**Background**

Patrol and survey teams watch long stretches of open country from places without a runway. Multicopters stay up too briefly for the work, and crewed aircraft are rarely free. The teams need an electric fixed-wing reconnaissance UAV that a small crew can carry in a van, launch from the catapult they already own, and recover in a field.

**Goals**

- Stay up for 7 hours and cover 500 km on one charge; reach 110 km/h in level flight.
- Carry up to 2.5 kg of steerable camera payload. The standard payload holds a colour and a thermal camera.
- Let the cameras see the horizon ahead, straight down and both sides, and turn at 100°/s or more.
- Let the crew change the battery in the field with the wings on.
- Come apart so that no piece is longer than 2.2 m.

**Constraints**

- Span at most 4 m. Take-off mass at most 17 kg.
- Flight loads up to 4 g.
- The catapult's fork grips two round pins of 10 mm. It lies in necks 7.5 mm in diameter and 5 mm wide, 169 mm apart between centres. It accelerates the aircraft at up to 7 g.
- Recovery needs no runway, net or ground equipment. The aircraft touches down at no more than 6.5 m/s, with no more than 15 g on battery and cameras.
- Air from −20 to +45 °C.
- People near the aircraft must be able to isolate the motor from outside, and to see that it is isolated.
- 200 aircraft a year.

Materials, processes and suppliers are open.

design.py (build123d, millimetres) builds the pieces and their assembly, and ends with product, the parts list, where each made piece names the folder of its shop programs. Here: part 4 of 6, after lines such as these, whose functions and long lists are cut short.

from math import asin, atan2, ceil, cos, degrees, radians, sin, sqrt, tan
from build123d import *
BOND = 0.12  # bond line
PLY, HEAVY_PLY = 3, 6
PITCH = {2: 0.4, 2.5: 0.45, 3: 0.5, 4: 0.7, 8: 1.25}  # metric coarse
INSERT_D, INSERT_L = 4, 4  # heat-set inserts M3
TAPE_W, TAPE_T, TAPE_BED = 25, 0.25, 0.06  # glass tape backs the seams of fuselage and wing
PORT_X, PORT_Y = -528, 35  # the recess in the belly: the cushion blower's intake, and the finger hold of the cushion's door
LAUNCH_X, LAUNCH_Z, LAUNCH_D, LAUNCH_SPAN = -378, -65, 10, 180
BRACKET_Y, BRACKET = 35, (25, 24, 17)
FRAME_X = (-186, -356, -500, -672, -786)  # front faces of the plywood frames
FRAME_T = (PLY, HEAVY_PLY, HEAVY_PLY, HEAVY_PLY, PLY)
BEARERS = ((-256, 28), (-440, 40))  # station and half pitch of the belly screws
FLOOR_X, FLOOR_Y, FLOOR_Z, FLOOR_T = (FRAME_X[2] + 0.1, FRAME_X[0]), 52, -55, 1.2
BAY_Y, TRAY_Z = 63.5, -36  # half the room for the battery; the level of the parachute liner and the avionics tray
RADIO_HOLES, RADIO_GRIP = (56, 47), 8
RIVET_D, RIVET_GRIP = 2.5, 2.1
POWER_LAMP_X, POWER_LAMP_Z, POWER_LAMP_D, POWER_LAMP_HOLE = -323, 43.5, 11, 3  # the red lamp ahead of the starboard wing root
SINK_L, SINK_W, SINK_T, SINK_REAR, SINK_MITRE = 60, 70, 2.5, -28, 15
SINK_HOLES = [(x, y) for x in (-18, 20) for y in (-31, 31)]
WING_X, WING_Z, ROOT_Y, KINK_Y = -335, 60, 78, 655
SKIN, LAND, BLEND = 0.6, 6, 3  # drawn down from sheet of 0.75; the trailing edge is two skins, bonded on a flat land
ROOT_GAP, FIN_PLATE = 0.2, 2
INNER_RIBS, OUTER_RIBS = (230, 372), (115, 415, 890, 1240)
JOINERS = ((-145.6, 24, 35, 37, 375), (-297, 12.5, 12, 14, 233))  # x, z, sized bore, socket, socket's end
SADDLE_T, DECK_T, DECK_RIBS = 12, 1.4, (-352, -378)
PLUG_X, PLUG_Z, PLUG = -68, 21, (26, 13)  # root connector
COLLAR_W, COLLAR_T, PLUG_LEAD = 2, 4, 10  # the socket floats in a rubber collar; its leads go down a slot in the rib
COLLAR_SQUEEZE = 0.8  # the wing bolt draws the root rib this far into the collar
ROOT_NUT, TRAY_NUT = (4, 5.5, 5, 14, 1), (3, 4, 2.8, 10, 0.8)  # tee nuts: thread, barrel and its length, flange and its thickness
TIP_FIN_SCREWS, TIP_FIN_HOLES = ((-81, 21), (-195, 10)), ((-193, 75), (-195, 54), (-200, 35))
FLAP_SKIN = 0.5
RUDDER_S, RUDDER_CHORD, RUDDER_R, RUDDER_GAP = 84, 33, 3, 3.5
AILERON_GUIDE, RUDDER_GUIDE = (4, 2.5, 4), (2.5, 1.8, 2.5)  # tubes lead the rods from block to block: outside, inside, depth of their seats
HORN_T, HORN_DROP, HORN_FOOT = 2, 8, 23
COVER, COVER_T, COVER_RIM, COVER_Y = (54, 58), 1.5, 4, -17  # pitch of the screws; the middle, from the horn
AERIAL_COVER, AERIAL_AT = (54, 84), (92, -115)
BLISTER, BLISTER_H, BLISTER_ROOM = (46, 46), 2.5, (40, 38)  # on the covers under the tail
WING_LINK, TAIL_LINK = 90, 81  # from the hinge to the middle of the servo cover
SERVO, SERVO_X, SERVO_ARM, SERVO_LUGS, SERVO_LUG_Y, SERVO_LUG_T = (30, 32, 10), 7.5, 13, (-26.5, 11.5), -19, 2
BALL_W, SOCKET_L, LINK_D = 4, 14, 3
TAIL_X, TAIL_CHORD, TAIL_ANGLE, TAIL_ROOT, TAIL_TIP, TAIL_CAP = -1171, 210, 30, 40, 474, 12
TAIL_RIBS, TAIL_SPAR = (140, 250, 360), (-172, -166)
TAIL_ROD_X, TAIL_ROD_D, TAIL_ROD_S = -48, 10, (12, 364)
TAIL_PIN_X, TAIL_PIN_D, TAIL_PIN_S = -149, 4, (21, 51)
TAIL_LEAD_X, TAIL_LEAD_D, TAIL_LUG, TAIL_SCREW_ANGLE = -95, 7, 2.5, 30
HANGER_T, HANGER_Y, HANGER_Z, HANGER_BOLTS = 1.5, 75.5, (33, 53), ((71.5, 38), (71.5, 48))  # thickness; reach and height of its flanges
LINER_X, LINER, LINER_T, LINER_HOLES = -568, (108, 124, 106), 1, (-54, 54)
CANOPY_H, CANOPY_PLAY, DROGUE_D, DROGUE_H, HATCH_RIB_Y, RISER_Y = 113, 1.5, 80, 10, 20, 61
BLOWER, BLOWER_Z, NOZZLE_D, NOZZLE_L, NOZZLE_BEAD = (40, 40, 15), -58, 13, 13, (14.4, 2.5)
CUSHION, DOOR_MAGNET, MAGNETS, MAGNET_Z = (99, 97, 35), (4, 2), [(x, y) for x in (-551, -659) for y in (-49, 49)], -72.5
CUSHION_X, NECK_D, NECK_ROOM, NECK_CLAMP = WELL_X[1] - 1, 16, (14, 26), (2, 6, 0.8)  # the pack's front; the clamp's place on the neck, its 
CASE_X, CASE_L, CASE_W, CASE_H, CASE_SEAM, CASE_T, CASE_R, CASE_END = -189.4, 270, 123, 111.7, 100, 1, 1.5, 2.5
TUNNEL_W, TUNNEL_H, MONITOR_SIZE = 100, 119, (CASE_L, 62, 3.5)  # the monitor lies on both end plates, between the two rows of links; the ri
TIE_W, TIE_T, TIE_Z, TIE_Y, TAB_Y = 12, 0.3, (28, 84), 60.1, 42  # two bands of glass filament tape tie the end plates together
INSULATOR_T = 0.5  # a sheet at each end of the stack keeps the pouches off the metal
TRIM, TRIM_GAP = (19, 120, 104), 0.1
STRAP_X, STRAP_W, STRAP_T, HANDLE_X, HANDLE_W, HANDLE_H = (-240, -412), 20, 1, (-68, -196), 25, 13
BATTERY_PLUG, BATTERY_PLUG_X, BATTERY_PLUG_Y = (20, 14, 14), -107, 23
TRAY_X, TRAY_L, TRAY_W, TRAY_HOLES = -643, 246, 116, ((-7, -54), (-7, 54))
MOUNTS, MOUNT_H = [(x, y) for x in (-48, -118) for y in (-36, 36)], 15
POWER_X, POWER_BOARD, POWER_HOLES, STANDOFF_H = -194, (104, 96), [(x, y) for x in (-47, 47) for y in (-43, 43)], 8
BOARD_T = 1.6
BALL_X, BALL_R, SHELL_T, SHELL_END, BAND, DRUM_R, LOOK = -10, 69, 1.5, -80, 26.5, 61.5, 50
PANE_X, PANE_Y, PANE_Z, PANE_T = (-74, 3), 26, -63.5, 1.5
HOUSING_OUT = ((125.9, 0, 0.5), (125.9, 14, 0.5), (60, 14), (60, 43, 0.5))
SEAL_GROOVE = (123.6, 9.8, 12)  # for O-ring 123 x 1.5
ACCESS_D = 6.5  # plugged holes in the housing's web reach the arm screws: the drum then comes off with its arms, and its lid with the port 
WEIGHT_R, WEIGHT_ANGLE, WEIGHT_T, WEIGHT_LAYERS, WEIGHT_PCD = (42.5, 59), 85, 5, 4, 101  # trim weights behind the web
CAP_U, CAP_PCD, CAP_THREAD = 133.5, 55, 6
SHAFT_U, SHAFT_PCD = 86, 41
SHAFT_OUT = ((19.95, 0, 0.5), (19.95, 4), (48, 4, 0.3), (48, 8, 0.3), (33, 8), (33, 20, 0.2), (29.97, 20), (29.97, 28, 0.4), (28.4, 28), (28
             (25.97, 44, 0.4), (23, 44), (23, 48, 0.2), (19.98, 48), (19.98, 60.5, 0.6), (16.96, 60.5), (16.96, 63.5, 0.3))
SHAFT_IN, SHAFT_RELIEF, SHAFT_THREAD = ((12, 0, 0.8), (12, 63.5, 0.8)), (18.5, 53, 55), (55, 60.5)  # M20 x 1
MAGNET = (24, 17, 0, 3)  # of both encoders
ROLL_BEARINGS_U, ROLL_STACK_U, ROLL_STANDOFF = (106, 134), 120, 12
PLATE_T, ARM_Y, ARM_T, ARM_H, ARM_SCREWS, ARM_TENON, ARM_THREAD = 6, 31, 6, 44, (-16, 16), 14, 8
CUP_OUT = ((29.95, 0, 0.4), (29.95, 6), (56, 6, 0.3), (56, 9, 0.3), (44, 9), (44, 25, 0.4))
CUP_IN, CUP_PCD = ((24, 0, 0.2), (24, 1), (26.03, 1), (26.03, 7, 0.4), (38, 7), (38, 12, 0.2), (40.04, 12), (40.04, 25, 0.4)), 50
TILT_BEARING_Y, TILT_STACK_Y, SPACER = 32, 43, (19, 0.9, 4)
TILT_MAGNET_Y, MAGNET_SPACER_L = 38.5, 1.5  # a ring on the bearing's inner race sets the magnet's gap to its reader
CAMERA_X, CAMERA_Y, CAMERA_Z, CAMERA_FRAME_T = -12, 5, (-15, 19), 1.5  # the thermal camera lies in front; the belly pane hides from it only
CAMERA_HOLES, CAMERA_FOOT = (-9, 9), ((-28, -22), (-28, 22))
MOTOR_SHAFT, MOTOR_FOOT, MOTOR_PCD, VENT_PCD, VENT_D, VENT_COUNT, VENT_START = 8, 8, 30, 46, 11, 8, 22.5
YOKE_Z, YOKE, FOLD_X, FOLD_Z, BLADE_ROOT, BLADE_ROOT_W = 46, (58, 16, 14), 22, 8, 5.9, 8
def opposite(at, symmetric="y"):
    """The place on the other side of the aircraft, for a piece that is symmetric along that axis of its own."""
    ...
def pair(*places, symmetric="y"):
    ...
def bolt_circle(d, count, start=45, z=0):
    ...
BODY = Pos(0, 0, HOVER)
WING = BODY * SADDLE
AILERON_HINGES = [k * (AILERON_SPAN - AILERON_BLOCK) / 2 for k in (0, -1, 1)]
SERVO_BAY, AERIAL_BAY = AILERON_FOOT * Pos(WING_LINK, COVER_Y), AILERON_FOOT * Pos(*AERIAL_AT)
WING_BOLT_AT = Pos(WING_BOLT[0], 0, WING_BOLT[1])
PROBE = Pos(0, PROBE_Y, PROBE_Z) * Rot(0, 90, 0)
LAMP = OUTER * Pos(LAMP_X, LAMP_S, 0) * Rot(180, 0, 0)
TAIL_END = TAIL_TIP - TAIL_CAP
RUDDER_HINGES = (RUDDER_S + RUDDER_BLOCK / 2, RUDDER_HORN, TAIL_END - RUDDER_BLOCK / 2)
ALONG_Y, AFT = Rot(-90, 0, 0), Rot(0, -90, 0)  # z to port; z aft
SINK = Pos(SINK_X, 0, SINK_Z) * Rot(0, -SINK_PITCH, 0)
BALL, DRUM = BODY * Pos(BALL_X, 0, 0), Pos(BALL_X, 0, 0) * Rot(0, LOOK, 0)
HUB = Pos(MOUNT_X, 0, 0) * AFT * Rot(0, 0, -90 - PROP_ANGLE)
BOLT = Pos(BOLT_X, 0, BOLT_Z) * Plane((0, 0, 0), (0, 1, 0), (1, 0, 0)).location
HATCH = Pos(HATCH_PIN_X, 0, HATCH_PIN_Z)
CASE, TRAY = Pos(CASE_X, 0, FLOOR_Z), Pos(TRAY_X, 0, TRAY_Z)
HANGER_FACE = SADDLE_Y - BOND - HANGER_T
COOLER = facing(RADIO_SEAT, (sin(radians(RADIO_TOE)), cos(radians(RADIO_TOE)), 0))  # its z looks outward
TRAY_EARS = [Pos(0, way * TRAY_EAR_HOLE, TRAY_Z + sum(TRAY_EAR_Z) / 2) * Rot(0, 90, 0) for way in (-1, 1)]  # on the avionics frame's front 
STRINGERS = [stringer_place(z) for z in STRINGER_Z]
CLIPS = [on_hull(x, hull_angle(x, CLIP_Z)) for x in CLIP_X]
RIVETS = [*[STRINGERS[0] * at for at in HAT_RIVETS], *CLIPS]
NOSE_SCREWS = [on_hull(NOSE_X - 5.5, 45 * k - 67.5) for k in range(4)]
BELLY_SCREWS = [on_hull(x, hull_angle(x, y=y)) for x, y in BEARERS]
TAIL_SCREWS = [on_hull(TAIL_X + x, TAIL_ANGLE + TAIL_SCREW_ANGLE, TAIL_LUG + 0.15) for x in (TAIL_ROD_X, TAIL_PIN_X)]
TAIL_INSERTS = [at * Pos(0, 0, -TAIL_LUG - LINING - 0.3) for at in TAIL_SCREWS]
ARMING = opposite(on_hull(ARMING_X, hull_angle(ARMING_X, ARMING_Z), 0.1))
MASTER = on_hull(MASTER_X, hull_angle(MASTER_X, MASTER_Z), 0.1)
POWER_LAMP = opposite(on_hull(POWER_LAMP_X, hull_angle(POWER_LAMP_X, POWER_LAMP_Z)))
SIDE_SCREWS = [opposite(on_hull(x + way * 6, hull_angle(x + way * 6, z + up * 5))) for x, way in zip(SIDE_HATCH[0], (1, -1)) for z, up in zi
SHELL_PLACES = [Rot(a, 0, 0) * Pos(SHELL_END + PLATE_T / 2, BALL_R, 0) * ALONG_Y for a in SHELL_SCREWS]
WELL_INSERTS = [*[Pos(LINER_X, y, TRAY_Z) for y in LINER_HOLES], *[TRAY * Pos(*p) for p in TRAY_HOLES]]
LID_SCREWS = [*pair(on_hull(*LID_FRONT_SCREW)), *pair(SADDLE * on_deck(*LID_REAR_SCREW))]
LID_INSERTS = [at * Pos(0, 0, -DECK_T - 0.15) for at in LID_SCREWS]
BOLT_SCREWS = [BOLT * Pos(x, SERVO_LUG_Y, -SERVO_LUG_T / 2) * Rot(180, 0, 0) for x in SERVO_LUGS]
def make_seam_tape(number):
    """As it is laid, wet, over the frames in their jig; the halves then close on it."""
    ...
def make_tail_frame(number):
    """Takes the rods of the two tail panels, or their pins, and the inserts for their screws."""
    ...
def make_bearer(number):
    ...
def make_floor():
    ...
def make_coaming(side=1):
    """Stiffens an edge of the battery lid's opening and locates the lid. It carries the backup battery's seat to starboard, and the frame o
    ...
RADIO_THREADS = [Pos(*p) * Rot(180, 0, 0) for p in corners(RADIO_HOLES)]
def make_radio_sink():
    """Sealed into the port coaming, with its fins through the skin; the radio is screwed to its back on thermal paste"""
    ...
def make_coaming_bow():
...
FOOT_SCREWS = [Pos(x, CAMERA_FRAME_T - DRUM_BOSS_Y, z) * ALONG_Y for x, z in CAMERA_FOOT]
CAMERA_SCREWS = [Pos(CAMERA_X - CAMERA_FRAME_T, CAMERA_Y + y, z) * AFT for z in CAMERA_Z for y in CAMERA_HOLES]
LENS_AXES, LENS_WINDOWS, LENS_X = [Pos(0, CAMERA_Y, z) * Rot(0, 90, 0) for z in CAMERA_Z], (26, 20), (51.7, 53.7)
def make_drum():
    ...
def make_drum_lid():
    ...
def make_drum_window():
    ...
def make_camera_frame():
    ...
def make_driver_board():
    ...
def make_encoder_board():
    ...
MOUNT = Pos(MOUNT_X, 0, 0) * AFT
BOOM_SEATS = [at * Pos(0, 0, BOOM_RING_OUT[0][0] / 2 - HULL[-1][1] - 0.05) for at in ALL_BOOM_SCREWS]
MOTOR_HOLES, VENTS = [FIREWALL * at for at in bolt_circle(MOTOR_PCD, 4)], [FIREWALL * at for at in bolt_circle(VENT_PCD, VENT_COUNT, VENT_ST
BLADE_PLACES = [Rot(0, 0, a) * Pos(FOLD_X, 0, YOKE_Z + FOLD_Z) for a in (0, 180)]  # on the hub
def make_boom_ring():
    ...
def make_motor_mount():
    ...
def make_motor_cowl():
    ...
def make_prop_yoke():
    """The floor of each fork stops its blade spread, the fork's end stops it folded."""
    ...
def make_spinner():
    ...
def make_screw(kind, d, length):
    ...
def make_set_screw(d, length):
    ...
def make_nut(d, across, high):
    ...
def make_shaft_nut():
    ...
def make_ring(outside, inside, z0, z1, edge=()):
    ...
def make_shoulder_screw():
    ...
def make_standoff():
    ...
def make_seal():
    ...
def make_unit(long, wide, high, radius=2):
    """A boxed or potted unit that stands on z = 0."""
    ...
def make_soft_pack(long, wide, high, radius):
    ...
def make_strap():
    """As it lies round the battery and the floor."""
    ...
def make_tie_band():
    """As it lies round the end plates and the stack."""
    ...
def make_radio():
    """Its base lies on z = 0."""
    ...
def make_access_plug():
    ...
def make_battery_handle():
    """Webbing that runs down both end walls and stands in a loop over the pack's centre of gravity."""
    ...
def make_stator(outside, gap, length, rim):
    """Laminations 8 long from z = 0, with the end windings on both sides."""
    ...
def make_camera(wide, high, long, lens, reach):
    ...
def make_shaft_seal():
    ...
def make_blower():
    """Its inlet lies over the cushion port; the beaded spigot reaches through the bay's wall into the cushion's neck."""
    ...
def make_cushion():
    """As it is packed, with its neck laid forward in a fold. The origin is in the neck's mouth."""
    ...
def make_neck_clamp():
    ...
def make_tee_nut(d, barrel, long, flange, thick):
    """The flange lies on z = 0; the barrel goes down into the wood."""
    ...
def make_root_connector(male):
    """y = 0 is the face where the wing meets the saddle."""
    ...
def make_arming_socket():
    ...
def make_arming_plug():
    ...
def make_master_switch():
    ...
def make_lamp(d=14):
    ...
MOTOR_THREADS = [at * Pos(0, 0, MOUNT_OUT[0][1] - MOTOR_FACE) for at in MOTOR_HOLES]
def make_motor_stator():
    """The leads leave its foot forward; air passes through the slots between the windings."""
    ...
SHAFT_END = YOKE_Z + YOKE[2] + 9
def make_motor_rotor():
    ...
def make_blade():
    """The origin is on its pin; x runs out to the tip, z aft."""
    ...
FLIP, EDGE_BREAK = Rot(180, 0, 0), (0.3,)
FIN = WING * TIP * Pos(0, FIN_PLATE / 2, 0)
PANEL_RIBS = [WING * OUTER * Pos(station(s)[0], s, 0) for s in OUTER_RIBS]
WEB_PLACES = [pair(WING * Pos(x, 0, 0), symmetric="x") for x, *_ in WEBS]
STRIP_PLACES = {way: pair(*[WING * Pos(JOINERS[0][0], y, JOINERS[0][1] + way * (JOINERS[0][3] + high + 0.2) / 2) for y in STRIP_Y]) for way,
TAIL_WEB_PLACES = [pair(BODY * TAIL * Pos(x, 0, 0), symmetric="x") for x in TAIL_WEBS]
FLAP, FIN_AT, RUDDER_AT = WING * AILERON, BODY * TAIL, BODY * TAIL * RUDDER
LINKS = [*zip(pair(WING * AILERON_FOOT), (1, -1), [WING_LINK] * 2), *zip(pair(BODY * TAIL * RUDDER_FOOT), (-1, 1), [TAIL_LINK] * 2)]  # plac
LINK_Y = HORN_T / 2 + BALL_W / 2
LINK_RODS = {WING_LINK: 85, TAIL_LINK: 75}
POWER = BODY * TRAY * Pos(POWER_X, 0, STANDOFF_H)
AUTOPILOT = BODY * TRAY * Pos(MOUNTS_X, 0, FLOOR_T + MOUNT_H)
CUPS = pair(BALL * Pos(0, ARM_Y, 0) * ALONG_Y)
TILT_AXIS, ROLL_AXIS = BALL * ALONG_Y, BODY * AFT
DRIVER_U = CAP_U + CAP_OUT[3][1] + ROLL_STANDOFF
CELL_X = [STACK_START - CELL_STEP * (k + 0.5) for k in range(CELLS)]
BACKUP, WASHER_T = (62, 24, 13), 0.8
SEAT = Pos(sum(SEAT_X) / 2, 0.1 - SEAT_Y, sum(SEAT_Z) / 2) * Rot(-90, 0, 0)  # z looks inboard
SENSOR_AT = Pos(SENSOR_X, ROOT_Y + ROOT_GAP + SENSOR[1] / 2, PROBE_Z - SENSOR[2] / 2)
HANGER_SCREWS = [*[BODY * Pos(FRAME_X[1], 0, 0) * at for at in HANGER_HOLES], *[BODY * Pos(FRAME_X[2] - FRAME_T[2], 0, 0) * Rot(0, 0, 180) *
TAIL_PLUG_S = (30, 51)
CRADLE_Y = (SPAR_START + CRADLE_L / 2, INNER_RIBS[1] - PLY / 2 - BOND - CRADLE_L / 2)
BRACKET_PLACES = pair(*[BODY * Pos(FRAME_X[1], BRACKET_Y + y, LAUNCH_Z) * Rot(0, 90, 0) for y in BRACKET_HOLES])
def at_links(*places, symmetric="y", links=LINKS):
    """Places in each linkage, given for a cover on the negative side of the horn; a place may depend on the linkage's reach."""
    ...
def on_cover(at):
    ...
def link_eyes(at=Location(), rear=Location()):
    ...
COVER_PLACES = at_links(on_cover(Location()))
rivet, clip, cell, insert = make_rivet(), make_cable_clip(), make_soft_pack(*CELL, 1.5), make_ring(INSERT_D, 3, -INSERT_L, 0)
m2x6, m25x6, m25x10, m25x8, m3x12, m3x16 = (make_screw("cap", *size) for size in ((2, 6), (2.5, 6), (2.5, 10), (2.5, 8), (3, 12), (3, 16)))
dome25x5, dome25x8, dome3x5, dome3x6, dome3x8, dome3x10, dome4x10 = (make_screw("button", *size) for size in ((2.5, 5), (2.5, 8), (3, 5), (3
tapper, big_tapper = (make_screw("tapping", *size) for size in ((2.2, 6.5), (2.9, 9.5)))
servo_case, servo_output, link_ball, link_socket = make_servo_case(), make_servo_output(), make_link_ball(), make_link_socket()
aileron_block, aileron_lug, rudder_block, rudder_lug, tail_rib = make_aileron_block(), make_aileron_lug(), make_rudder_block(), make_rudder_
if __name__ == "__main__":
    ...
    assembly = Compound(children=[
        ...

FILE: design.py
        BODY * make_seam_tape(3),  # Middle keel tape-1
        BODY * make_seam_tape(4),  # Rear keel tape-1
        BODY * Pos(TAIL_X + TAIL_ROD_X, 0, 0) * make_tail_frame(0),  # Tail rod frame-1
        BODY * Pos(TAIL_X + TAIL_PIN_X, 0, 0) * make_tail_frame(1),  # Tail pin frame-1
        *[BODY * at * insert for at in pair(*TAIL_INSERTS)],  # Tail insert
        BODY * Pos(BEARERS[0][0], 0, FLOOR_Z) * make_bearer(0),  # Front bearer-1
        BODY * Pos(BEARERS[1][0], 0, FLOOR_Z) * make_bearer(1),  # Rear bearer-1
        *[at * big_tapper for at in pair(*[BODY * at for at in BELLY_SCREWS])],  # Belly screw
        BODY * Pos(FLOOR_X[1], 0, FLOOR_Z) * make_floor(),  # Floor-1
        BODY * make_coaming(1),  # Port coaming-1
        BODY * make_coaming(-1),  # Starboard coaming-1
        BODY * make_coaming_bow(),  # Coaming bow-1
        *[BODY * at * insert for at in LID_INSERTS],  # Lid insert
        *[at * make_stringer() for at in pair(BODY * STRINGERS[0], symmetric="x")],  # Upper stringer
        *[at * make_stringer(False) for at in pair(BODY * STRINGERS[1])],  # Lower stringer
        *[at * clip for at in pair(*[BODY * at for at in CLIPS], symmetric="x")],  # Cable clip
        *[at * rivet for at in pair(*[BODY * at for at in RIVETS])],  # Skin rivet
        *[at * make_launch_bracket() for at in pair(BODY * Pos(FRAME_X[1] - FRAME_T[1], BRACKET_Y, LAUNCH_Z))],  # Launch bracket
        *[at * make_ring(9, 3.2, 0, WASHER_T) for at in BRACKET_PLACES],  # Bracket washer
        *[at * Pos(0, 0, WASHER_T) * m3x12 for at in BRACKET_PLACES],  # Bracket screw
        BODY * Pos(LAUNCH_X, 0, LAUNCH_Z) * ALONG_Y * make_launch_bar(),  # Launch bar-1
        *[at * make_set_screw(3, 3) for at in pair(BODY * Pos(LAUNCH_X, BRACKET_Y, LAUNCH_Z + LAUNCH_D / 2 + 3))],  # Bar set screw
        BODY * make_hatch_ledge(),  # Hatch ledge-1
        BODY * make_side_hatch(),  # Side hatch-1
        *[BODY * at * tapper for at in SIDE_SCREWS],  # Side hatch screw
        BODY * ARMING * make_arming_socket(),  # Arming socket-1
        BODY * ARMING * make_arming_plug(),  # Arming plug-1
        BODY * MASTER * make_master_switch(),  # Master switch-1
        BODY * POWER_LAMP * make_lamp(POWER_LAMP_D),  # Power lamp-1
        BODY * Pos(PORT_X, 0, 0) * make_cushion_port(),  # Cushion port-1
        BODY * Pos(PORT_X - 8, 0, -76.6) * make_unit(9, 44, 1),  # Cushion pull tab-1
        BODY * make_cushion_bay(),  # Cushion bay-1
        *[BODY * at * insert for at in WELL_INSERTS],  # Bay insert
        BODY * make_cushion_door(),  # Cushion door-1
        *[BODY * at * Pos(0, 0, z) * make_ring(DOOR_MAGNET[0], 0, 0, DOOR_MAGNET[1]) for z in (0, -DOOR_MAGNET[1]) for at in MAGNET_PLACES],  # Door magnet
        BODY * Pos(CUSHION_X, 0, BLOWER_Z) * make_cushion(),  # Landing cushion-1
        BODY * ANCHOR_AT * make_cushion_anchor(),  # Cushion anchor-1
        *[BODY * at * dome3x5 for at in ANCHOR_SCREWS],  # Anchor screw
        BODY * NECK * make_neck_clamp(),  # Neck clamp-1
        BODY * BLOWER_AT * make_blower(),  # Cushion blower-1
        BODY * SINK * make_sink_well(),  # Heat sink well-1
        BODY * SINK * make_heat_sink(),  # Heat sink-1
        *[BODY * SINK * Pos(*p, SINK_T) * tapper for p in SINK_HOLES],  # Heat sink screw
        BODY * SINK * Pos(1, 0, SINK_T + 0.1) * make_unit(54, 36, 13),  # Motor controller-1
        *[at * make_saddle_rib() for at in pair(WING * Pos(0, ROOT_Y - SADDLE_T / 2, 0))],  # Saddle rib
        BODY * make_wing_hanger(1),  # Port wing hanger-1
        BODY * make_wing_hanger(-1),  # Starboard wing hanger-1
        *[at * make_ring(9, 3.2, 0, WASHER_T) for at in HANGER_SCREWS],  # Hanger washer
        *[at * Pos(0, 0, WASHER_T) * m3x16 for at in HANGER_SCREWS],  # Hanger screw
        *[at * FLIP * Pos(0, 0, HEAVY_PLY + HANGER_T) * make_nut(3, 5.5, 4) for at in HANGER_SCREWS],  # Hanger nut
        WING * Pos(JOINERS[1][0], 0, JOINERS[1][1]) * make_joiner_sleeve(),  # Joiner sleeve-1
        WING * make_saddle_bridge(),  # Saddle bridge-1
        WING * make_saddle_tail(),  # Saddle tail-1
        WING * make_battery_lid(),  # Battery lid-1
        *[BODY * at * dome3x5 for at in LID_SCREWS],  # Lid screw
        BODY * BOLT * servo_case,  # Hatch servo case-1
        BODY * BOLT * servo_output,  # Hatch servo arm-1
        *[BODY * at * tapper for at in BOLT_SCREWS],  # Hatch servo screw
        BODY * HATCH * make_parachute_hatch(),  # Parachute hatch-1
        BODY * HATCH * make_hatch_pin(),  # Hatch pin-1
        BODY * HATCH * make_hatch_spring(),  # Hatch spring-1
        BODY * Pos(LINER_X, 0, TRAY_Z) * make_parachute_liner(),  # Parachute liner-1
        *[BODY * Pos(LINER_X, y, TRAY_Z + LINER_T) * dome3x5 for y in LINER_HOLES],  # Liner screw
        BODY * Pos(LINER_X, 0, TRAY_Z + LINER_T) * make_soft_pack(*[v - 2 * (LINER_T + CANOPY_PLAY) for v in LINER[:2]], CANOPY_H, 22),  # Parachute-1
        BODY * Pos(LINER_X, 0, DROGUE_Z) * make_ring(DROGUE_D, 0, 0, DROGUE_H),  # Pilot chute-1
        BODY * CASE * make_battery_case(),  # Battery case-1
        BODY * CASE * make_battery_cover(),  # Battery cover-1
        *[BODY * CASE * Pos(x, 0, 0) * make_battery_cap() for x in (0, CASE_END - CASE_L)],  # Battery cap
        *[BODY * CASE * Pos(x + INSULATOR_T, 0, CASE_T + 0.05) * make_stack_insulator() for x in (STACK_START, STACK_END)],  # Stack insulator
        BODY * CASE * Pos(STACK_END, 0, CASE_H / 2) * make_pressure_plate(),  # Pressure plate-1
        *[BODY * CASE * Pos(0, 0, z) * make_tie_band() for z in TIE_Z],  # Tie band
        BODY * CASE * Pos(CASE_END - CASE_L, 0, CASE_H / 2) * make_battery_lining(),  # Battery lining-1
        *[BODY * CASE * Pos(x, 0, CASE_T + 0.05) * cell for x in CELL_X],  # Cell
        BODY * CASE * Pos(-CASE_L / 2, 0, MONITOR_Z) * make_unit(*MONITOR_SIZE),  # Battery monitor-1
        *[at * make_unit(*BATTERY_PLUG) for at in pair(BODY * CASE * Pos(BATTERY_PLUG_X, BATTERY_PLUG_Y, TUNNEL_H - CASE_T - 0.1))],  # Battery plug
        BODY * CASE * make_battery_handle(),  # Battery handle-1
        *[BODY * Pos(x, 0, FLOOR_Z) * make_strap() for x in STRAP_X],  # Battery strap
        *[BODY * CASE * Pos(-CASE_L - TIE_T - TRIM_GAP - k * (TRIM[0] + TRIM_GAP), 0, 0) * make_trim_block() for k in range(2)],  # Trim block
        BODY * TRAY * make_avionics_tray(),  # Avionics tray-1
        *[BODY * TRAY * Pos(*p, FLOOR_T) * dome3x5 for p in TRAY_HOLES],  # Tray screw
        *[BODY * Pos(FRAME_X[4] + FLOOR_T, 0, 0) * at * dome3x6 for at in TRAY_EARS],  # Ear screw
        *[BODY * Pos(FRAME_X[4] - FRAME_T[4], 0, 0) * at * FLIP * make_tee_nut(*TRAY_NUT) for at in TRAY_EARS],  # Ear nut
        *[BODY * TRAY * Pos(POWER_X + x, y, 0) * make_ring(4.2, 3, 0, STANDOFF_H) for x, y in POWER_HOLES],  # Board standoff
        POWER * make_power_board(),  # Power board-1
        *[POWER * Pos(*p, BOARD_T) * dome3x6 for p in POWER_HOLES],  # Power board screw
        *[BODY * TRAY * Pos(*p, FLOOR_T) * make_ring(10, 3, 0, MOUNT_H) for p in MOUNTS],  # Rubber mount
        *[BODY * TRAY * Pos(*p) * at * dome3x5 for at in (FLIP, Pos(0, 0, 2 * FLOOR_T + MOUNT_H)) for p in MOUNTS],  # Mount screw
        AUTOPILOT * make_autopilot_plate(),  # Autopilot plate-1
        AUTOPILOT * Pos(0, -9, FLOOR_T + 0.1) * make_unit(72, 42, 17, 4),  # Autopilot-1
        AUTOPILOT * Pos(0, 28, FLOOR_T + 0.1) * make_unit(28, 28, 11, 6),  # Satellite receiver-1
        BODY * COOLER * make_radio_sink(),  # Radio heat sink-1
        BODY * COOLER * make_radio(),  # Radio-1
        *[BODY * COOLER * at * Pos(0, 0, RADIO_GRIP) * make_screw("cap", 2.5, 12) for at in RADIO_THREADS],  # Radio screw
        BODY * SEAT * make_soft_pack(*BACKUP, 2),  # Backup battery-1
        WING * make_upper_skin(1),  # Port upper skin-1
        WING * make_upper_skin(-1),  # Starboard upper skin-1
        WING * make_lower_skin(1),  # Port lower skin-1
        WING * make_lower_skin(-1),  # Starboard lower skin-1
        *[at * make_inner_spar() for at in pair(WING * INNER_SPAR)],  # Inner spar
        *[at * make_outer_spar() for at in pair(WING * OUTER_SPAR, symmetric="z")],  # Outer spar
        *[at * make_spar_grommet() for at in pair(WING * OUTER_SPAR * SPAR_LEAD)],  # Spar grommet
        *[at * make_spar_splice() for at in pair(WING * SPLICE, symmetric="z")],  # Spar splice
        *[at * make_inner_rear_spar() for at in pair(WING * INNER_REAR)],  # Inner rear spar
        WING * OUTER_REAR * make_outer_rear_spar(1),  # Port rear spar-1
        opposite(WING * OUTER_REAR) * make_outer_rear_spar(-1),  # Starboard rear spar-1
        *[at * make_root_rib() for at in pair(WING * Pos(0, ROOT_Y + ROOT_GAP + HEAVY_PLY / 2, 0))],  # Root rib
        *[at * make_nose_rib() for at in pair(*[WING * Pos(0, y, 0) for y in INNER_RIBS])],  # Inner nose rib
        *[at * make_main_rib() for at in pair(*[WING * Pos(0, y, 0) for y in INNER_RIBS])],  # Inner main rib
        *[at * make_nose_rib(OUTER_RIBS[0]) for at in pair(PANEL_RIBS[0])],  # Nose rib A
        *[at * make_nose_rib(OUTER_RIBS[1]) for at in pair(PANEL_RIBS[1])],  # Nose rib B
        *[at * make_nose_rib(OUTER_RIBS[2]) for at in pair(PANEL_RIBS[2])],  # Nose rib C
        *[at * make_nose_rib(OUTER_RIBS[3]) for at in pair(PANEL_RIBS[3])],  # Nose rib D
        *[at * make_main_rib(OUTER_RIBS[0]) for at in pair(PANEL_RIBS[0])],  # Main rib A
        *[at * make_main_rib(OUTER_RIBS[1]) for at in pair(PANEL_RIBS[1])],  # Main rib B
        *[at * make_main_rib(OUTER_RIBS[2]) for at in pair(PANEL_RIBS[2])],  # Main rib C
        *[at * make_main_rib(OUTER_RIBS[3]) for at in pair(PANEL_RIBS[3])],  # Main rib D
        *[at * make_wing_web(0) for at in WEB_PLACES[0]],  # Wing web A
        *[at * make_wing_web(1) for at in WEB_PLACES[1]],  # Wing web B
        *[at * make_wing_web(2) for at in WEB_PLACES[2]],  # Wing web C
        *[at * make_wing_web(3) for at in WEB_PLACES[3]],  # Wing web D
        *[at * make_wing_web(4) for at in WEB_PLACES[4]],  # Wing web E
        *[at * make_wing_web(5) for at in WEB_PLACES[5]],  # Wing web F
        *[at * make_wing_web(6) for at in WEB_PLACES[6]],  # Wing web G
        *[at * make_wing_web(7) for at in WEB_PLACES[7]],  # Wing web H
        *[at * make_wing_web(8) for at in WEB_PLACES[8]],  # Wing web I
        *[at * make_wing_web(9) for at in WEB_PLACES[9]],  # Trailing web A
        *[at * make_wing_web(10) for at in WEB_PLACES[10]],  # Trailing web B
        *[at * make_socket_strip(1) for at in STRIP_PLACES[1]],  # Upper socket strip
        *[at * make_socket_strip(-1) for at in STRIP_PLACES[-1]],  # Lower socket strip
        *[at * make_nose_web(0, False) for at in pair(WING * NOSE_WEBS[0][0], symmetric="x")],  # Inner nose web A
        *[at * make_nose_web(1, False) for at in pair(WING * NOSE_WEBS[1][0], symmetric="x")],  # Inner nose web B
        *[at * make_nose_web(2, False) for at in pair(WING * NOSE_WEBS[2][0], symmetric="x")],  # Inner nose web C
        *[at * make_nose_web(0, True) for at in pair(WING * NOSE_WEBS[0][1], symmetric="x")],  # Outer nose web A
        *[at * make_nose_web(1, True) for at in pair(WING * NOSE_WEBS[1][1], symmetric="x")],  # Outer nose web B
        *[at * make_nose_web(2, True) for at in pair(WING * NOSE_WEBS[2][1], symmetric="x")],  # Outer nose web C
        WING * make_nose_tape(1),  # Port nose tape-1
        WING * make_nose_tape(-1),  # Starboard nose tape-1
        *[at * make_tip_rib() for at in pair(WING * TIP_RIB)],  # Tip rib
        *[at * make_tip_fin() for at in pair(FIN)],  # Tip fin
        *[at * big_tapper for at in pair(*[FIN * Pos(x, FIN_PLATE / 2, z) * ALONG_Y for x, z in TIP_FIN_SCREWS])],  # Fin screw
        *[at * make_socket(0) for at in pair(WING * Pos(JOINERS[0][0], (ROOT_Y + ROOT_GAP + JOINERS[0][4]) / 2, JOINERS[0][1]))],  # Main socket
        *[at * make_socket(1) for at in pair(WING * Pos(JOINERS[1][0], (ROOT_Y + ROOT_GAP + JOINERS[1][4]) / 2, JOINERS[1][1]))],  # Rear socket
        *[at * make_socket_cradle() for at in pair(*[WING * Pos(JOINERS[0][0], y, JOINERS[0][1]) for y in CRADLE_Y])],  # Socket cradle
        *[at * make_socket_stop(0) for at in pair(WING * Pos(JOINERS[0][0], JOINERS[0][4] - PLY / 2, JOINERS[0][1]))],  # Main socket stop
        *[at * make_socket_stop(1) for at in pair(WING * Pos(JOINERS[1][0], JOINERS[1][4] - PLY / 2, JOINERS[1][1]))],  # Rear socket stop
        WING * Pos(JOINERS[0][0], 0, JOINERS[0][1]) * make_joiner(0),  # Main joiner-1
        WING * Pos(JOINERS[1][0], 0, JOINERS[1][1]) * make_joiner(1),  # Rear joiner-1
        *[at * make_root_connector(False) for at in pair(WING * Pos(PLUG_X, ROOT_Y, PLUG_Z), symmetric="z")],  # Root socket
        *[at * make_root_collar() for at in pair(WING * Pos(0, ROOT_Y + ROOT_GAP + COLLAR_SQUEEZE - COLLAR_T / 2, 0))],  # Root collar
        *[at * make_root_connector(True) for at in pair(WING * Pos(PLUG_X, ROOT_Y, PLUG_Z), symmetric="z")],  # Root plug
        *[at * make_screw("button", 4, 25) for at in pair(WING * WING_BOLT_AT * Pos(0, HANGER_FACE, 0) * ALONG_Y * FLIP)],  # Wing bolt
        *[at * make_ring(14, 8, 0, ROOT_GAP) for at in pair(WING * WING_BOLT_AT * Pos(0, ROOT_Y, 0) * ALONG_Y)],  # Root shim
        *[at * make_tee_nut(*ROOT_NUT) for at in pair(WING * WING_BOLT_AT * Pos(0, ROOT_Y + ROOT_GAP + HEAVY_PLY, 0) * ALONG_Y)],  # Root nut
        WING * PROBE * make_probe_base(),  # Probe base-1
        WING * PROBE * make_probe(),  # Airspeed probe-1
        WING * SENSOR_AT * make_airspeed_sensor(),  # Airspeed sensor-1
        WING * LAMP * Pos(0, 0, 0.1) * make_lamp(),  # Wing lamp-1
        *[at * make_bay_frame(AERIAL_COVER, 5) for at in pair(WING * AERIAL_BAY * Pos(0, 0, SKIN + BOND))],  # Aerial frame
        *[at * make_aerial_cover() for at in pair(WING * AERIAL_BAY)],  # Aerial cover
        *[at * make_unit(34, 66, 5) for at in pair(WING * AERIAL_BAY * Pos(0, 0, 0.1))],  # Aerial
        *[at * tapper for at in pair(*[WING * AERIAL_BAY * at for at in cover_screws(AERIAL_COVER)])],  # Aerial cover screw
        *[at * make_aileron_skin() for at in pair(FLAP)],  # Aileron skin
        *[at * aileron_block for at in pair(*[FLAP * Pos(0, y, 0) for y in AILERON_HINGES])],  # Aileron block
        *[at * make_aileron_core() for at in pair(*[FLAP * Pos(0, y / 2, 0) for y in AILERON_HINGES[1:]])],  # Aileron core

        *[at * make_guide_tube(AILERON_GUIDE, AILERON_CORE) for at in pair(*[FLAP * Pos(0, y / 2, 0) for y in AILERON_HINGES[1:]])],  # Aileron guide tube
        *[at * make_aileron_rod() for at in pair(FLAP)],  # Aileron hinge rod
        *[at * aileron_lug for at in pair(*[FLAP * Pos(0, y, 0) for y in AILERON_HINGES])],  # Aileron hinge lug
        FIN_AT * make_tail_skin(1),  # Port tail skin-1
        opposite(FIN_AT) * make_tail_skin(-1),  # Starboard tail skin-1
        FIN_AT * make_tail_root(1),  # Port tail root-1
        opposite(FIN_AT) * make_tail_root(-1),  # Starboard tail root-1
        *[at * make_tail_tip() for at in pair(FIN_AT * Pos(0, TAIL_END, 0), symmetric="z")],  # Tail tip
        *[at * tail_rib for at in pair(*[FIN_AT * Pos(0, s, 0) for s in TAIL_RIBS])],  # Tail rib
        *[at * make_tail_web(0) for at in TAIL_WEB_PLACES[0]],  # Tail web A
        *[at * make_tail_web(1) for at in TAIL_WEB_PLACES[1]],  # Tail web B
        *[at * make_tail_web(2) for at in TAIL_WEB_PLACES[2]],  # Tail web C
        *[at * make_tail_web(3) for at in TAIL_WEB_PLACES[3]],  # Tail web D
        *[at * make_tail_web(4) for at in TAIL_WEB_PLACES[4]],  # Tail web E
        *[at * make_tail_web(5) for at in TAIL_WEB_PLACES[5]],  # Tail web F
        *[at * make_tail_spar() for at in pair(FIN_AT, symmetric="z")],  # Tail spar
        *[at * make_rod(TAIL_ROD_D, TAIL_ROD_S[1] - TAIL_ROD_S[0], 1) for at in pair(FIN_AT * Pos(TAIL_ROD_X, sum(TAIL_ROD_S) / 2, 0))],  # Tail rod
        *[at * make_ring(TAIL_PIN_D, 0, 0, TAIL_PIN_S[1] - TAIL_PIN_S[0]) for at in pair(FIN_AT * Pos(TAIL_PIN_X, TAIL_PIN_S[0], 0) * ALONG_Y)],  # Tail pin
        *[at * dome3x8 for at in pair(*[BODY * at for at in TAIL_SCREWS])],  # Tail screw
        *[at * make_ring(TAIL_LEAD_D, 0, *TAIL_PLUG_S) for at in pair(FIN_AT * Pos(TAIL_LEAD_X, 0, 0) * ALONG_Y)],  # Tail plug
        *[at * make_rudder_skin() for at in pair(RUDDER_AT, symmetric="z")],  # Ruddervator skin
        *[at * rudder_block for at in pair(*[RUDDER_AT * Pos(0, s, 0) for s in RUDDER_HINGES[:2]])],  # Ruddervator block
        *[at * make_rudder_tip() for at in pair(RUDDER_AT * Pos(0, RUDDER_HINGES[2], 0), symmetric="z")],  # Ruddervator tip
        *[at * make_rudder_core(0) for at in pair(RUDDER_AT * Pos(0, sum(RUDDER_CORES[0]) / 2, 0))],  # Ruddervator inner core
        *[at * make_rudder_core(1) for at in pair(RUDDER_AT * Pos(0, sum(RUDDER_CORES[1]) / 2, 0))],  # Ruddervator outer core
        *[at * make_guide_tube(RUDDER_GUIDE, RUDDER_CORES[0][1] - RUDDER_CORES[0][0]) for at in pair(RUDDER_AT * Pos(0, sum(RUDDER_CORES[0]) / 2, 0))],  # Ruddervator inner tube
        *[at * make_guide_tube(RUDDER_GUIDE, RUDDER_CORES[1][1] - RUDDER_CORES[1][0]) for at in pair(RUDDER_AT * Pos(0, sum(RUDDER_CORES[1]) / 2, 0))],  # Ruddervator outer tube
        *[at * make_rudder_rod() for at in pair(RUDDER_AT * Pos(0, (RUDDER_S + TAIL_TIP) / 2, 0))],  # Ruddervator hinge rod
        *[at * rudder_lug for at in pair(*[RUDDER_AT * Pos(0, s, 0) for s in RUDDER_HINGES])],  # Ruddervator hinge lug
        *[at * make_horn() for at in at_links(Location(), links=LINKS[:2])],  # Horn
        *[at * make_rudder_horn() for at in at_links(Location(), links=LINKS[2:])],  # Ruddervator horn
        *[at * make_bay_frame() for at in [*at_links(on_cover(Pos(0, 0, SKIN + BOND)), links=LINKS[:2]), *at_links(on_cover(Pos(0, 0, FLAP_SKIN + BOND)), links=LINKS[2:])]],  # Servo frame
        COVER_PLACES[0] * make_servo_cover(1),  # Left servo cover-1
        COVER_PLACES[1] * make_servo_cover(-1),  # Right servo cover-1
        COVER_PLACES[2] * make_servo_cover(-1, BLISTER_H),  # Port tail cover-1
        COVER_PLACES[3] * make_servo_cover(1, BLISTER_H),  # Starboard tail cover-1
        *[at * tapper for at in at_links(*map(on_cover, cover_screws(COVER)))],  # Servo cover screw
        *[at * servo_case for at in at_links(on_cover(SERVO_AT), symmetric="z")],  # Servo case
        *[at * servo_output for at in at_links(on_cover(SERVO_AT), symmetric="x")],  # Servo arm
        *[at * tapper for at in at_links(*map(on_cover, SERVO_SCREWS))],  # Servo screw
        *[at * make_unit(*SERVO_PLUG, 0.5) for at in at_links(on_cover(SERVO_PLUG_AT))],  # Servo plug
        *[at * link_ball for at in at_links(*link_eyes())],  # Link ball
        *[at * link_socket for at in at_links(*link_eyes(rear=Rot(0, 180, 0)))],  # Link socket
        *[at * make_nut(LINK_D, 5.5, 2.4) for at in at_links(*link_eyes(AFT * Pos(0, 0, SOCKET_L), rear=Rot(0, 180, 0)))],  # Link nut
        *[at * m2x6 for at in at_links(*link_eyes(Pos(0, BALL_W / 2, 0) * ALONG_Y))],  # Link screw
        *[at * make_ring(LINK_D, 0, -LINK_RODS[WING_LINK], 0) for at in at_links(Pos((WING_LINK + SERVO_X - LINK_RODS[WING_LINK]) / 2, LINK_Y, -HORN_DROP) * AFT, links=LINKS[:2])],  # Aileron pushrod
        *[at * make_ring(LINK_D, 0, -LINK_RODS[TAIL_LINK], 0) for at in at_links(Pos((TAIL_LINK + SERVO_X - LINK_RODS[TAIL_LINK]) / 2, LINK_Y, -HORN_DROP) * AFT, links=LINKS[2:])],  # Ruddervator pushrod
        BODY * NOSE * make_nose_ring(),  # Nose ring-1
        *[at * dome3x10 for at in pair(*[BODY * at for at in NOSE_SCREWS])],  # Nose screw
        BODY * NOSE * make_roll_housing(),  # Roll housing-1
        BODY * NOSE * ROLL_STOP * make_screw("cap", 3, 8),  # Stop screw-1
        BODY * NOSE * ROLL_STOP * FLIP * Pos(0, 0, HOUSING_WEB) * make_nut(3, 5.5, 4),  # Stop nut-1
        *[BODY * NOSE * at * make_access_plug() for at in ACCESS_HOLES],  # Access plug
        *[BODY * NOSE * Pos(0, 0, HOUSING_OUT[1][1] + k * WEIGHT_T) * Rot(0, 0, a) * make_trim_weight() for k in range(WEIGHT_LAYERS) for a in (0, 180)],  # Trim weight
        *[BODY * NOSE * at * FLIP * Pos(0, 0, HOUSING_WEB) * make_screw("cap", 4, 30) for at in WEIGHT_HOLES],  # Weight screw
        *[BODY * NOSE * at * Pos(0, 0, WEIGHT_LAYERS * WEIGHT_T) * make_nut(4, 7, 5) for at in WEIGHT_HOLES],  # Weight nut
        BODY * NOSE * Pos(0, 0, sum(SEAL_GROOVE[1:]) / 2) * make_seal(),  # Nose seal-1
        ROLL_AXIS * Pos(0, 0, ROLL_BEARINGS_U[0]) * make_ring(42, 34.7, 0, 7, EDGE_BREAK),  # Front roll bearing outer-1
        ROLL_AXIS * Pos(0, 0, ROLL_BEARINGS_U[0]) * make_ring(34.2, 30, 0, 7, EDGE_BREAK),  # Front roll bearing inner-1
        ROLL_AXIS * Pos(0, 0, ROLL_BEARINGS_U[1]) * make_ring(32, 24.3, 0, 7, EDGE_BREAK),  # Rear roll bearing outer-1
        ROLL_AXIS * Pos(0, 0, ROLL_BEARINGS_U[1]) * make_ring(23.8, 20, 0, 7, EDGE_BREAK),  # Rear roll bearing inner-1
        ROLL_AXIS * Pos(0, 0, ROLL_STACK_U) * make_stator(50, 35, 16, 1.6),  # Roll stator-1
        ROLL_AXIS * Pos(0, 0, ROLL_STACK_U) * make_ring(33.8, 26, -2, 10, EDGE_BREAK),  # Roll rotor-1
        ROLL_AXIS * Pos(0, 0, CAP_U) * make_roll_cap(),  # Roll cap-1
        ROLL_AXIS * Pos(0, 0, CAP_U) * CAP_LEAD * make_ring(CAP_LEAD_D + 0.3, 3, 0, 7),  # Lead grommet-1
        *[ROLL_AXIS * at * make_standoff() for at in bolt_circle(CAP_PCD, 4, z=DRIVER_U - ROLL_STANDOFF)],  # Cap standoff
        ROLL_AXIS * Pos(0, 0, DRIVER_U) * make_driver_board(),  # Turret driver board-1
        *[ROLL_AXIS * at * dome25x5 for at in bolt_circle(CAP_PCD, 4, z=DRIVER_U + BOARD_T)],  # Driver board screw
        ROLL_AXIS * Pos(0, 0, SHAFT_U) * make_roll_shaft(),  # Roll shaft-1
        BODY * Pos(-SHAFT_U - 1, 0, 0) * make_shaft_seal(),  # Shaft seal-1
        ROLL_AXIS * Pos(0, 0, SHAFT_U + SHAFT_THREAD[0]) * make_shaft_nut(),  # Shaft nut-1
        ROLL_AXIS * Pos(0, 0, SHAFT_U + SHAFT_THREAD[1]) * make_ring(*MAGNET, EDGE_BREAK),  # Roll magnet-1
        *[ROLL_AXIS * at * m25x10 for at in bolt_circle(SHAFT_PCD, 4, z=SHAFT_U + SHAFT_OUT[3][1])],  # Shaft screw
        BALL * Pos(PLATE_X, 0, 0) * make_yoke_plate(),  # Yoke plate-1
        BALL * Pos(0, ARM_Y + ARM_T / 2, 0) * make_yoke_arm(1),  # Port yoke arm-1
        BALL * Pos(0, -ARM_Y - ARM_T / 2, 0) * make_yoke_arm(-1),  # Starboard yoke arm-1
        *[BALL * Pos(SHELL_END, y, z) * AFT * m3x12 for y, z in ARM_HOLES],  # Arm screw
        *[at * make_tilt_cup() for at in CUPS],  # Tilt cup
        *[cup * at * m25x8 for cup in CUPS for at in bolt_circle(CUP_PCD, 4, z=CUP_OUT[3][1])],  # Cup screw
        *[at * make_ring(26, 20.4, 0, 5, EDGE_BREAK) for at in pair(TILT_AXIS * Pos(0, 0, TILT_BEARING_Y))],  # Tilt bearing outer
        *[at * make_ring(19.9, 17, 0, 5, EDGE_BREAK) for at in pair(TILT_AXIS * Pos(0, 0, TILT_BEARING_Y))],  # Tilt bearing inner
        TILT_AXIS * Pos(0, 0, TILT_STACK_Y) * make_stator(40, 25.5, 15.2, 1.5),  # Tilt stator-1
        TILT_AXIS * Pos(0, 0, TILT_STACK_Y) * make_ring(24.7, 17, -2, 10, EDGE_BREAK),  # Tilt rotor-1
        BALL * Pos(0, TILT_STACK_Y - 2 - SPACER[2] / 2, 0) * make_rotor_spacer(),  # Rotor spacer-1
        BALL * Pos(0, MAGNET_SPACER_L / 2 - TILT_MAGNET_Y, 0) * make_magnet_spacer(),  # Magnet spacer-1
        opposite(TILT_AXIS * Pos(0, 0, TILT_MAGNET_Y)) * make_ring(*MAGNET, EDGE_BREAK),  # Tilt magnet-1
        opposite(TILT_AXIS * Pos(0, 0, TILT_STACK_Y + 0.05)) * make_encoder_board(),  # Tilt encoder board-1
        BALL * make_turret_shell(1),  # Port turret shell-1
        BALL * make_turret_shell(-1),  # Starboard turret shell-1
        *[at * dome25x8 for at in pair(*[BALL * at for at in SHELL_PLACES])],  # Shell screw
        BALL * Pos(0, 0, PANE_Z) * make_belly_pane(),  # Belly pane-1
        BODY * DRUM * make_drum(),  # Drum-1
        BODY * DRUM * make_drum_lid(),  # Drum lid-1
        *[BODY * DRUM * at * tapper for at in (*DRUM_LID_SCREWS, *FOOT_SCREWS, *PIVOT_SCREWS)],  # Drum screw
        *[BODY * DRUM * at * make_tilt_pivot() for at in PIVOTS],  # Tilt pivot
        BODY * DRUM * make_drum_window(),  # Drum window-1
        BODY * DRUM * LENS_AXES[0] * make_ring(LENS_WINDOWS[0], 0, *LENS_X),  # Glass window-1
        BODY * DRUM * LENS_AXES[1] * make_ring(LENS_WINDOWS[1], 0, *LENS_X),  # Germanium window-1
        BODY * DRUM * make_camera_frame(),  # Camera frame-1
        BODY * DRUM * Pos(CAMERA_X, CAMERA_Y, CAMERA_Z[0]) * make_camera(30, 36, 48, 28, 62),  # Colour camera-1
        BODY * DRUM * Pos(CAMERA_X, CAMERA_Y, CAMERA_Z[1]) * make_camera(26, 26, 34, 20, 62),  # Thermal camera-1
        *[BODY * DRUM * at * m25x6 for at in CAMERA_SCREWS],  # Camera screw
        BODY * DRUM * Pos(CAMERA_X - CAMERA_FRAME_T - 0.1, CAMERA_Y, sum(CAMERA_Z) / 2) * AFT * make_unit(16, 16, 4),  # Inertial unit-1
        BODY * MOUNT * make_boom_ring(),  # Boom ring-1
        BODY * MOUNT * make_motor_mount(),  # Motor mount-1
        BODY * MOUNT * make_motor_cowl(),  # Motor cowl-1
        *[BODY * at * dome3x5 for at in BOOM_SEATS],  # Boom screw
        BODY * MOUNT * make_motor_stator(),  # Motor stator-1
        *[BODY * MOUNT * at * dome4x10 for at in MOTOR_HOLES],  # Motor screw
        BODY * HUB * make_motor_rotor(),  # Motor rotor-1
        BODY * HUB * Pos(0, 0, YOKE_Z) * make_prop_yoke(),  # Propeller yoke-1
        BODY * HUB * Pos(0, 7.5, YOKE_Z + YOKE[2] / 2) * ALONG_Y * make_set_screw(4, 4),  # Yoke set screw-1
        BODY * HUB * Pos(0, 0, YOKE_Z + YOKE[2]) * make_spinner(),  # Spinner nut-1
        *[BODY * HUB * at * make_blade() for at in BLADE_PLACES],  # Blade
        *[BODY * HUB * at * ALONG_Y * Pos(0, 0, YOKE[1] / 2) * make_shoulder_screw() for at in BLADE_PLACES],  # Blade pin
        *[BODY * HUB * at * ALONG_Y * FLIP * Pos(0, 0, YOKE[1] / 2) * make_nut(3, 5.5, 4) for at in BLADE_PLACES],  # Blade nut
    ])

    GREY, RAW = "#a9b2bb paint", "aluminium"
    AL, SHEET, STEEL, WOOD = "aluminium 6061-T6", "aluminium 5052-H32", "stainless steel 304", "plywood"

    def made(material, finish, *names):
        return {name: {"folder": name.lower().replace(" ", "_"), "material": material, "finish": finish} for name in names}

    def standard(size, *names, **more):
        return {name: {"bought": size, **more} for name in names}

    def unit(what, material, finish, grams, **more):
        return {"bought": what, "material": material, "finish": finish, "grams": grams, **more}

    def thread(d, pitch, at, depth, male=False):
        return {"male": male, "d": d, "pitch": pitch, "from": xyz(at), "to": xyz(at * Pos(0, 0, -depth))}

    def xyz(at):
        return [round(v, 3) for v in (at.position if isinstance(at, Location) else Vector(at))]

    def way(at, local=(0, 0, 1), length=1):
        return [round(v * length, 6) for v in (at * Pos(*local)).position - at.position]

    def c(name, *numbers):
        return [f"{name}-{k}" for k in numbers or [1]]

    def run(name, last, first=1):
        return c(name, *range(first, last + 1))

    def share(name, each, side):
        """The copies of one side or linkage, counted from 1."""
        return run(name, each * side, each * (side - 1) + 1)

    def one(*names):
        return [f"{name}-1" for name in names]

    def put(copies, direction, travel):
        return {"put": copies, "from": list(direction), "travel": travel}

    def driven(copies, places, travel=15):
        return [put([copy], way(at), travel) for copy, at in zip(copies, places)]

    def group(name, first, *steps):
        return {"group": name, "steps": [{"put": first}, *steps]}

    def bond(first, *others, how="glue"):
        return [[a, b, how] for a in first for other in others for b in other]

    SERVO_NAME = "thin digital wing servo 30 x 10, metal gears, with arm, 7.4 V, 1.1 N m"
    ROLL_MOTOR, TILT_MOTOR = "frameless gimbal motor 50 x 8, bore 26, 24 V, 0.25 N m", "frameless gimbal motor 40 x 8, bore 17, 24 V, 0.1 N m"
    MOTOR, BALL_LINK = "brushless outrunner motor 50 x 55, 170 KV, 44 V, 1.8 kW, shaft 8", "ball link, shank M3, ball bored 2"
    FRONT_BEARING, ROOT_CONNECTOR, ARMING_SWITCH = "sealed ball bearing 6806-2RS, 30 x 42 x 7", "blind-mate connector 26 x 13, 8 pins and coaxial", "arming plug with panel socket, anti-spark, 60 A"
    MONITOR = "battery protection and balancing board with two angled plugs, 12 cells in series, thermistor, 60 A fuse and 7.5 A fuse"
    servo_body = unit(SERVO_NAME, "aluminium", "black anodised aluminium", 26)
    servo_arm = unit(SERVO_NAME, "aluminium", "black anodised aluminium", 2, threads=[thread(2, 0.4, Pos(0, 0, -SERVO_ARM) * ALONG_Y, HORN_T)])
    magnet = unit("ring magnet 24 x 17 x 3, magnetised across", "neodymium", "nickel", 5)
    washer = unit("large or penny washer ISO7093 M3, 9 x 0.8, zinc steel", "mild steel", "zinc steel", 0.35)
    tape = lambda long: unit(f"woven glass tape {TAPE_W} x {TAPE_T}, laid in epoxy", "glass fabric", "white fabric", round(0.009 * long, 1))
    TAPES = ("Front spine tape", "Rear spine tape", "Front keel tape", "Middle keel tape", "Rear keel tape")
    MAIN_WEBS, TRAILING_WEBS, FIN_WEBS = ([f"{kind} web {k}" for k in letters] for kind, letters in (("Wing", "ABCDEFGHI"), ("Trailing", "AB"), ("Tail", "ABCDEF")))
    LEADING_WEBS = [f"{kind} nose web {k}" for kind in ("Inner", "Outer") for k in "ABC"]
    guide_tube = lambda guide, grams: unit(f"polyamide tube {guide[0]} x {guide[1]}", "PA12", "white plastic", grams)
    tee_nut = lambda size, kind, grams: unit(f"{kind} tee nut M{size[0]}, flange {size[3]}", "stainless steel", "stainless steel", grams,
                                             threads=[thread(size[0], PITCH[size[0]], Pos(0, 0, size[4]), size[2] + size[4])])
    camera_threads = [thread(2.5, 0.45, Pos(0, y, 0) * AFT, 6) for y in CAMERA_HOLES]
    pieces = {
        **made("PC", GREY, "Port fuselage half", "Starboard fuselage half", "Port upper skin", "Starboard upper skin", "Port lower skin", "Starboard lower skin",
               "Aileron skin", "Port tail skin", "Starboard tail skin", "Ruddervator skin", "Aerial cover"),
        **made("PC", "#7f92a8 paint", "Tip fin"), **made("PC", "white plastic", "Parachute liner", "Battery case", "Battery cover", "Stack insulator"), **made("rubber", "black rubber", "Root collar"),
        **made("PC", "#0c0c10 plastic", "Drum window"), **made("mild steel S235", "zinc steel", "Trim weight"),
        **made(WOOD, "plywood", "Nose frame", "Front wing frame", "Middle frame", "Rear wing frame", "Avionics frame", "Root rib", "Inner nose rib", "Inner main rib",
               *[f"{kind} rib {k}" for kind in ("Nose", "Main") for k in "ABCD"], "Main socket stop", "Rear socket stop", "Tail rib"),
        **made(WOOD, GREY, "Saddle rib", "Tip rib"), **made("spruce", "spruce", "Tail spar"),
        **made("foam", "#d9d2b0 plastic", "Aileron core", "Ruddervator inner core", "Ruddervator outer core", *MAIN_WEBS, *TRAILING_WEBS, *LEADING_WEBS, *FIN_WEBS,
               "Upper socket strip", "Lower socket strip", "Trim block"),
        **made("PA12", "dark grey plastic", "Front cone frame", "Rear cone frame", "Tail rod frame", "Tail pin frame", "Front bearer", "Rear bearer", "Hatch ledge",
               "Aerial frame", "Servo frame", "Aileron block", "Aileron hinge lug", "Ruddervator block", "Ruddervator hinge lug", "Socket cradle",
               "Port coaming", "Starboard coaming", "Coaming bow", "Cushion bay"),
        **made("PA12", "black plastic", "Cushion port", "Heat sink well", "Probe base"),
        **made("PA12", GREY, "Side hatch", "Cushion door", "Motor cowl", "Saddle bridge", "Saddle tail", "Battery lid", "Parachute hatch", "Port tail root", "Starboard tail root", "Tail tip", "Ruddervator tip",
               "Left servo cover", "Right servo cover", "Port tail cover", "Starboard tail cover", "Port turret shell", "Starboard turret shell", "Drum", "Drum lid"),
        **made(SHEET, RAW, "Floor", "Cushion anchor", "Avionics tray", "Autopilot plate", "Inner rear spar", "Port rear spar", "Starboard rear spar", "Camera frame"),
        **made(SHEET, "anodised aluminium", "Port wing hanger", "Starboard wing hanger", "Pressure plate"), **made(AL, "anodised aluminium", "Main socket", "Rear socket", "Joiner sleeve", "Battery cap"),
        **made(AL, RAW, "Inner spar", "Outer spar", "Spar splice", "Launch bracket", "Nose ring", "Boom ring", "Motor mount",
               "Roll housing", "Roll cap", "Roll shaft", "Yoke plate", "Port yoke arm", "Starboard yoke arm", "Tilt cup", "Tilt pivot", "Rotor spacer", "Magnet spacer"),
        **made("aluminium 6063-T6", RAW, "Upper stringer", "Lower stringer"), **made("aluminium 6063-T6", "black anodised aluminium", "Heat sink", "Radio heat sink"),
        **made(AL, "black anodised aluminium", "Horn", "Ruddervator horn", "Propeller yoke", "Spinner nut"), **made("aluminium 7075-T6", "black anodised aluminium", "Launch bar"),
        **made(STEEL, "stainless steel", "Hatch pin", "Aileron hinge rod", "Ruddervator hinge rod"),
        **made("spring steel", "steel", "Hatch spring"),
        **made("FR4", "green", "Power board", "Turret driver board", "Tilt encoder board"),
        **standard("TAPPING 2.2x6.5", "Side hatch screw", "Heat sink screw", "Hatch servo screw", "Aerial cover screw", "Servo cover screw",
                   "Servo screw", "Drum screw", finish="blackened steel"),
        **standard("TAPPING 2.9x9.5", "Belly screw", "Fin screw", finish="blackened steel"), **standard("ISO7380 M3x8", "Tail screw", finish="blackened steel"),
        **standard("ISO7380 M3x5", "Liner screw", "Tray screw", "Mount screw", "Anchor screw"), **standard("ISO7380 M3x5", "Lid screw", "Boom screw", finish="blackened steel"),
        **standard("ISO7380 M3x6", "Power board screw", "Ear screw", finish="blackened steel"), **standard("ISO7380 M4x25", "Wing bolt", finish="stainless steel"),
        **standard("ISO4762 M2.5x12", "Radio screw"), **standard("ISO4762 M4x30", "Weight screw"), **standard("ISO10511 M4", "Weight nut"),
        **standard("ISO7380 M3x10", "Nose screw"), **standard("ISO7380 M4x10", "Motor screw"), **standard("ISO7380 M2.5x5", "Driver board screw"), **standard("ISO7380 M2.5x8", "Shell screw"),
        **standard("ISO4762 M3x12", "Bracket screw", "Arm screw"), **standard("ISO4762 M3x8", "Stop screw"), **standard("ISO4762 M3x16", "Hanger screw"), **standard("ISO4762 M2x6", "Link screw", finish="blackened steel"),
        **standard("ISO4762 M2.5x6", "Camera screw"), **standard("ISO4762 M2.5x8", "Cup screw"), **standard("ISO4762 M2.5x10", "Shaft screw"),
        **standard("ISO4026 M3x3", "Bar set screw"), **standard("ISO4026 M4x4", "Yoke set screw"), **standard("ISO10511 M3", "Blade nut", "Stop nut", "Hanger nut"), **standard("ISO4032 M3", "Link nut", finish="blackened steel"), **standard("ISO2338 4x30", "Tail pin"),
        **standard(f"INSERT M3x{INSERT_L}", "Lid insert", "Bay insert", "Tail insert"), **standard("MAGNET {}x{}".format(*DOOR_MAGNET), "Door magnet"),
        **standard(f"STANDOFF M3x{STANDOFF_H}", "Board standoff"), **standard(f"RIVET {RIVET_D}x{RIVET_GRIP}", "Skin rivet", finish="#8d96a0 paint"),
        **standard(f"ROD M3x{LINK_RODS[WING_LINK]}", "Aileron pushrod", finish="blackened steel"), **standard(f"ROD M3x{LINK_RODS[TAIL_LINK]}", "Ruddervator pushrod", finish="blackened steel"),
        **standard("ORING 123x1.5", "Nose seal"), **standard("BEARING 6804", "Rear roll bearing outer", "Rear roll bearing inner"), **standard("BEARING 6803", "Tilt bearing outer", "Tilt bearing inner"),
        "Front roll bearing outer": unit(FRONT_BEARING, "bearing steel", "steel", 15), "Front roll bearing inner": unit(FRONT_BEARING, "bearing steel", "steel", 10),
        "Roll stator": unit(ROLL_MOTOR, "steel and copper", "copper", 84), "Roll rotor": unit(ROLL_MOTOR, "steel with magnets", "nickel", 32.5),
        "Tilt stator": unit(TILT_MOTOR, "steel and copper", "copper", 61), "Tilt rotor": unit(TILT_MOTOR, "steel with magnets", "nickel", 22.4),
        "Roll magnet": magnet, "Tilt magnet": magnet,
        "Shaft nut": unit("thin shaft nut M20x1, 24 across flats", "steel", "zinc steel", 6, threads=[thread(20, 1, Pos(0, 0, 4), 4)]),
        "Cap standoff": unit("hexagon standoff M2.5, 12 long, male and female", "brass", "brass", 2, threads=[thread(2.5, 0.45, Location(), 6, True), thread(2.5, 0.45, Pos(0, 0, ROLL_STANDOFF), 6)]),
        "Colour camera": unit("zoom camera block, 10x, 5 V 3 W", "aluminium and glass", "black plastic", 110, threads=camera_threads),
        "Thermal camera": unit("thermal camera core 640 x 512 with lens, 5 V 1 W", "aluminium and germanium", "black plastic", 55, threads=camera_threads),
        "Glass window": unit("optical window 26 x 2, flat to a quarter wave, coated", "glass", "#15151a plastic", 2.7),
        "Belly pane": unit("optical glass pane 77 x 52 x 1.5, flat and parallel, coated, edges blacked", "glass", "#1c5a6a plastic", 15),
        "Access plug": unit(f"blanking plug {ACCESS_D}", "rubber", "black rubber", 0.2),
        "Germanium window": unit("germanium window 20 x 2, coated", "germanium", "#15151a plastic", 3.3), "Inertial unit": unit("inertial sensor module, 3.3 V", "FR4", "blue plastic", 2),
        "Motor stator": unit(MOTOR, "steel and copper", "copper", 240, threads=[thread(4, 0.7, at, MOTOR_FOOT) for at in MOTOR_THREADS]),
        "Motor rotor": unit(MOTOR, "steel with magnets", "black anodised aluminium", 160, threads=[thread(8, 1.25, Pos(0, 0, SHAFT_END), SHAFT_END - YOKE_Z - YOKE[2] + 2, True)]),
        "Blade": unit("folding propeller blade 18 x 12, carbon, root 8, pin 4", "carbon fibre", "#3a3632 plastic", 19),
        "Blade pin": unit("shoulder screw 4 x 16, M3, 12.9", "alloy steel", "blackened steel", 2.8, threads=[thread(3, 0.5, Pos(0, 0, -YOKE[1]), 7, True)]),
        "Motor controller": unit("brushless motor controller, 12 cells, 60 A, with brake", "FR4 and aluminium", "black plastic", 62),
        "Servo case": servo_body, "Servo arm": servo_arm, "Hatch servo case": servo_body, "Hatch servo arm": servo_arm,
        "Link ball": unit(BALL_LINK, "brass", "brass", 0.3), "Link socket": unit(BALL_LINK, "PA6", "black plastic", 0.3, threads=[thread(LINK_D, 0.5, AFT * Pos(0, 0, SOCKET_L), 8.5)]),
        "Main joiner": unit("carbon tube 35 x 31, ground to 34.8 h9", "carbon fibre", "black plastic", 228), "Rear joiner": unit("carbon tube 12 x 10, ground to 11.8 h9", "carbon fibre", "black plastic", 22),
        "Tail rod": unit("carbon tube 10 x 8", "carbon fibre", "black plastic", 15.5),
        "Root nut": tee_nut(ROOT_NUT, "self-locking", 1.6), "Ear nut": tee_nut(TRAY_NUT, "pronged", 0.6), "Root shim": unit("shim ring DIN 988, 8 x 14 x 0.2", "stainless steel", "stainless steel", 0.2),
        "Aileron guide tube": guide_tube(AILERON_GUIDE, 2.8), "Ruddervator inner tube": guide_tube(RUDDER_GUIDE, 0.2), "Ruddervator outer tube": guide_tube(RUDDER_GUIDE, 0.6),
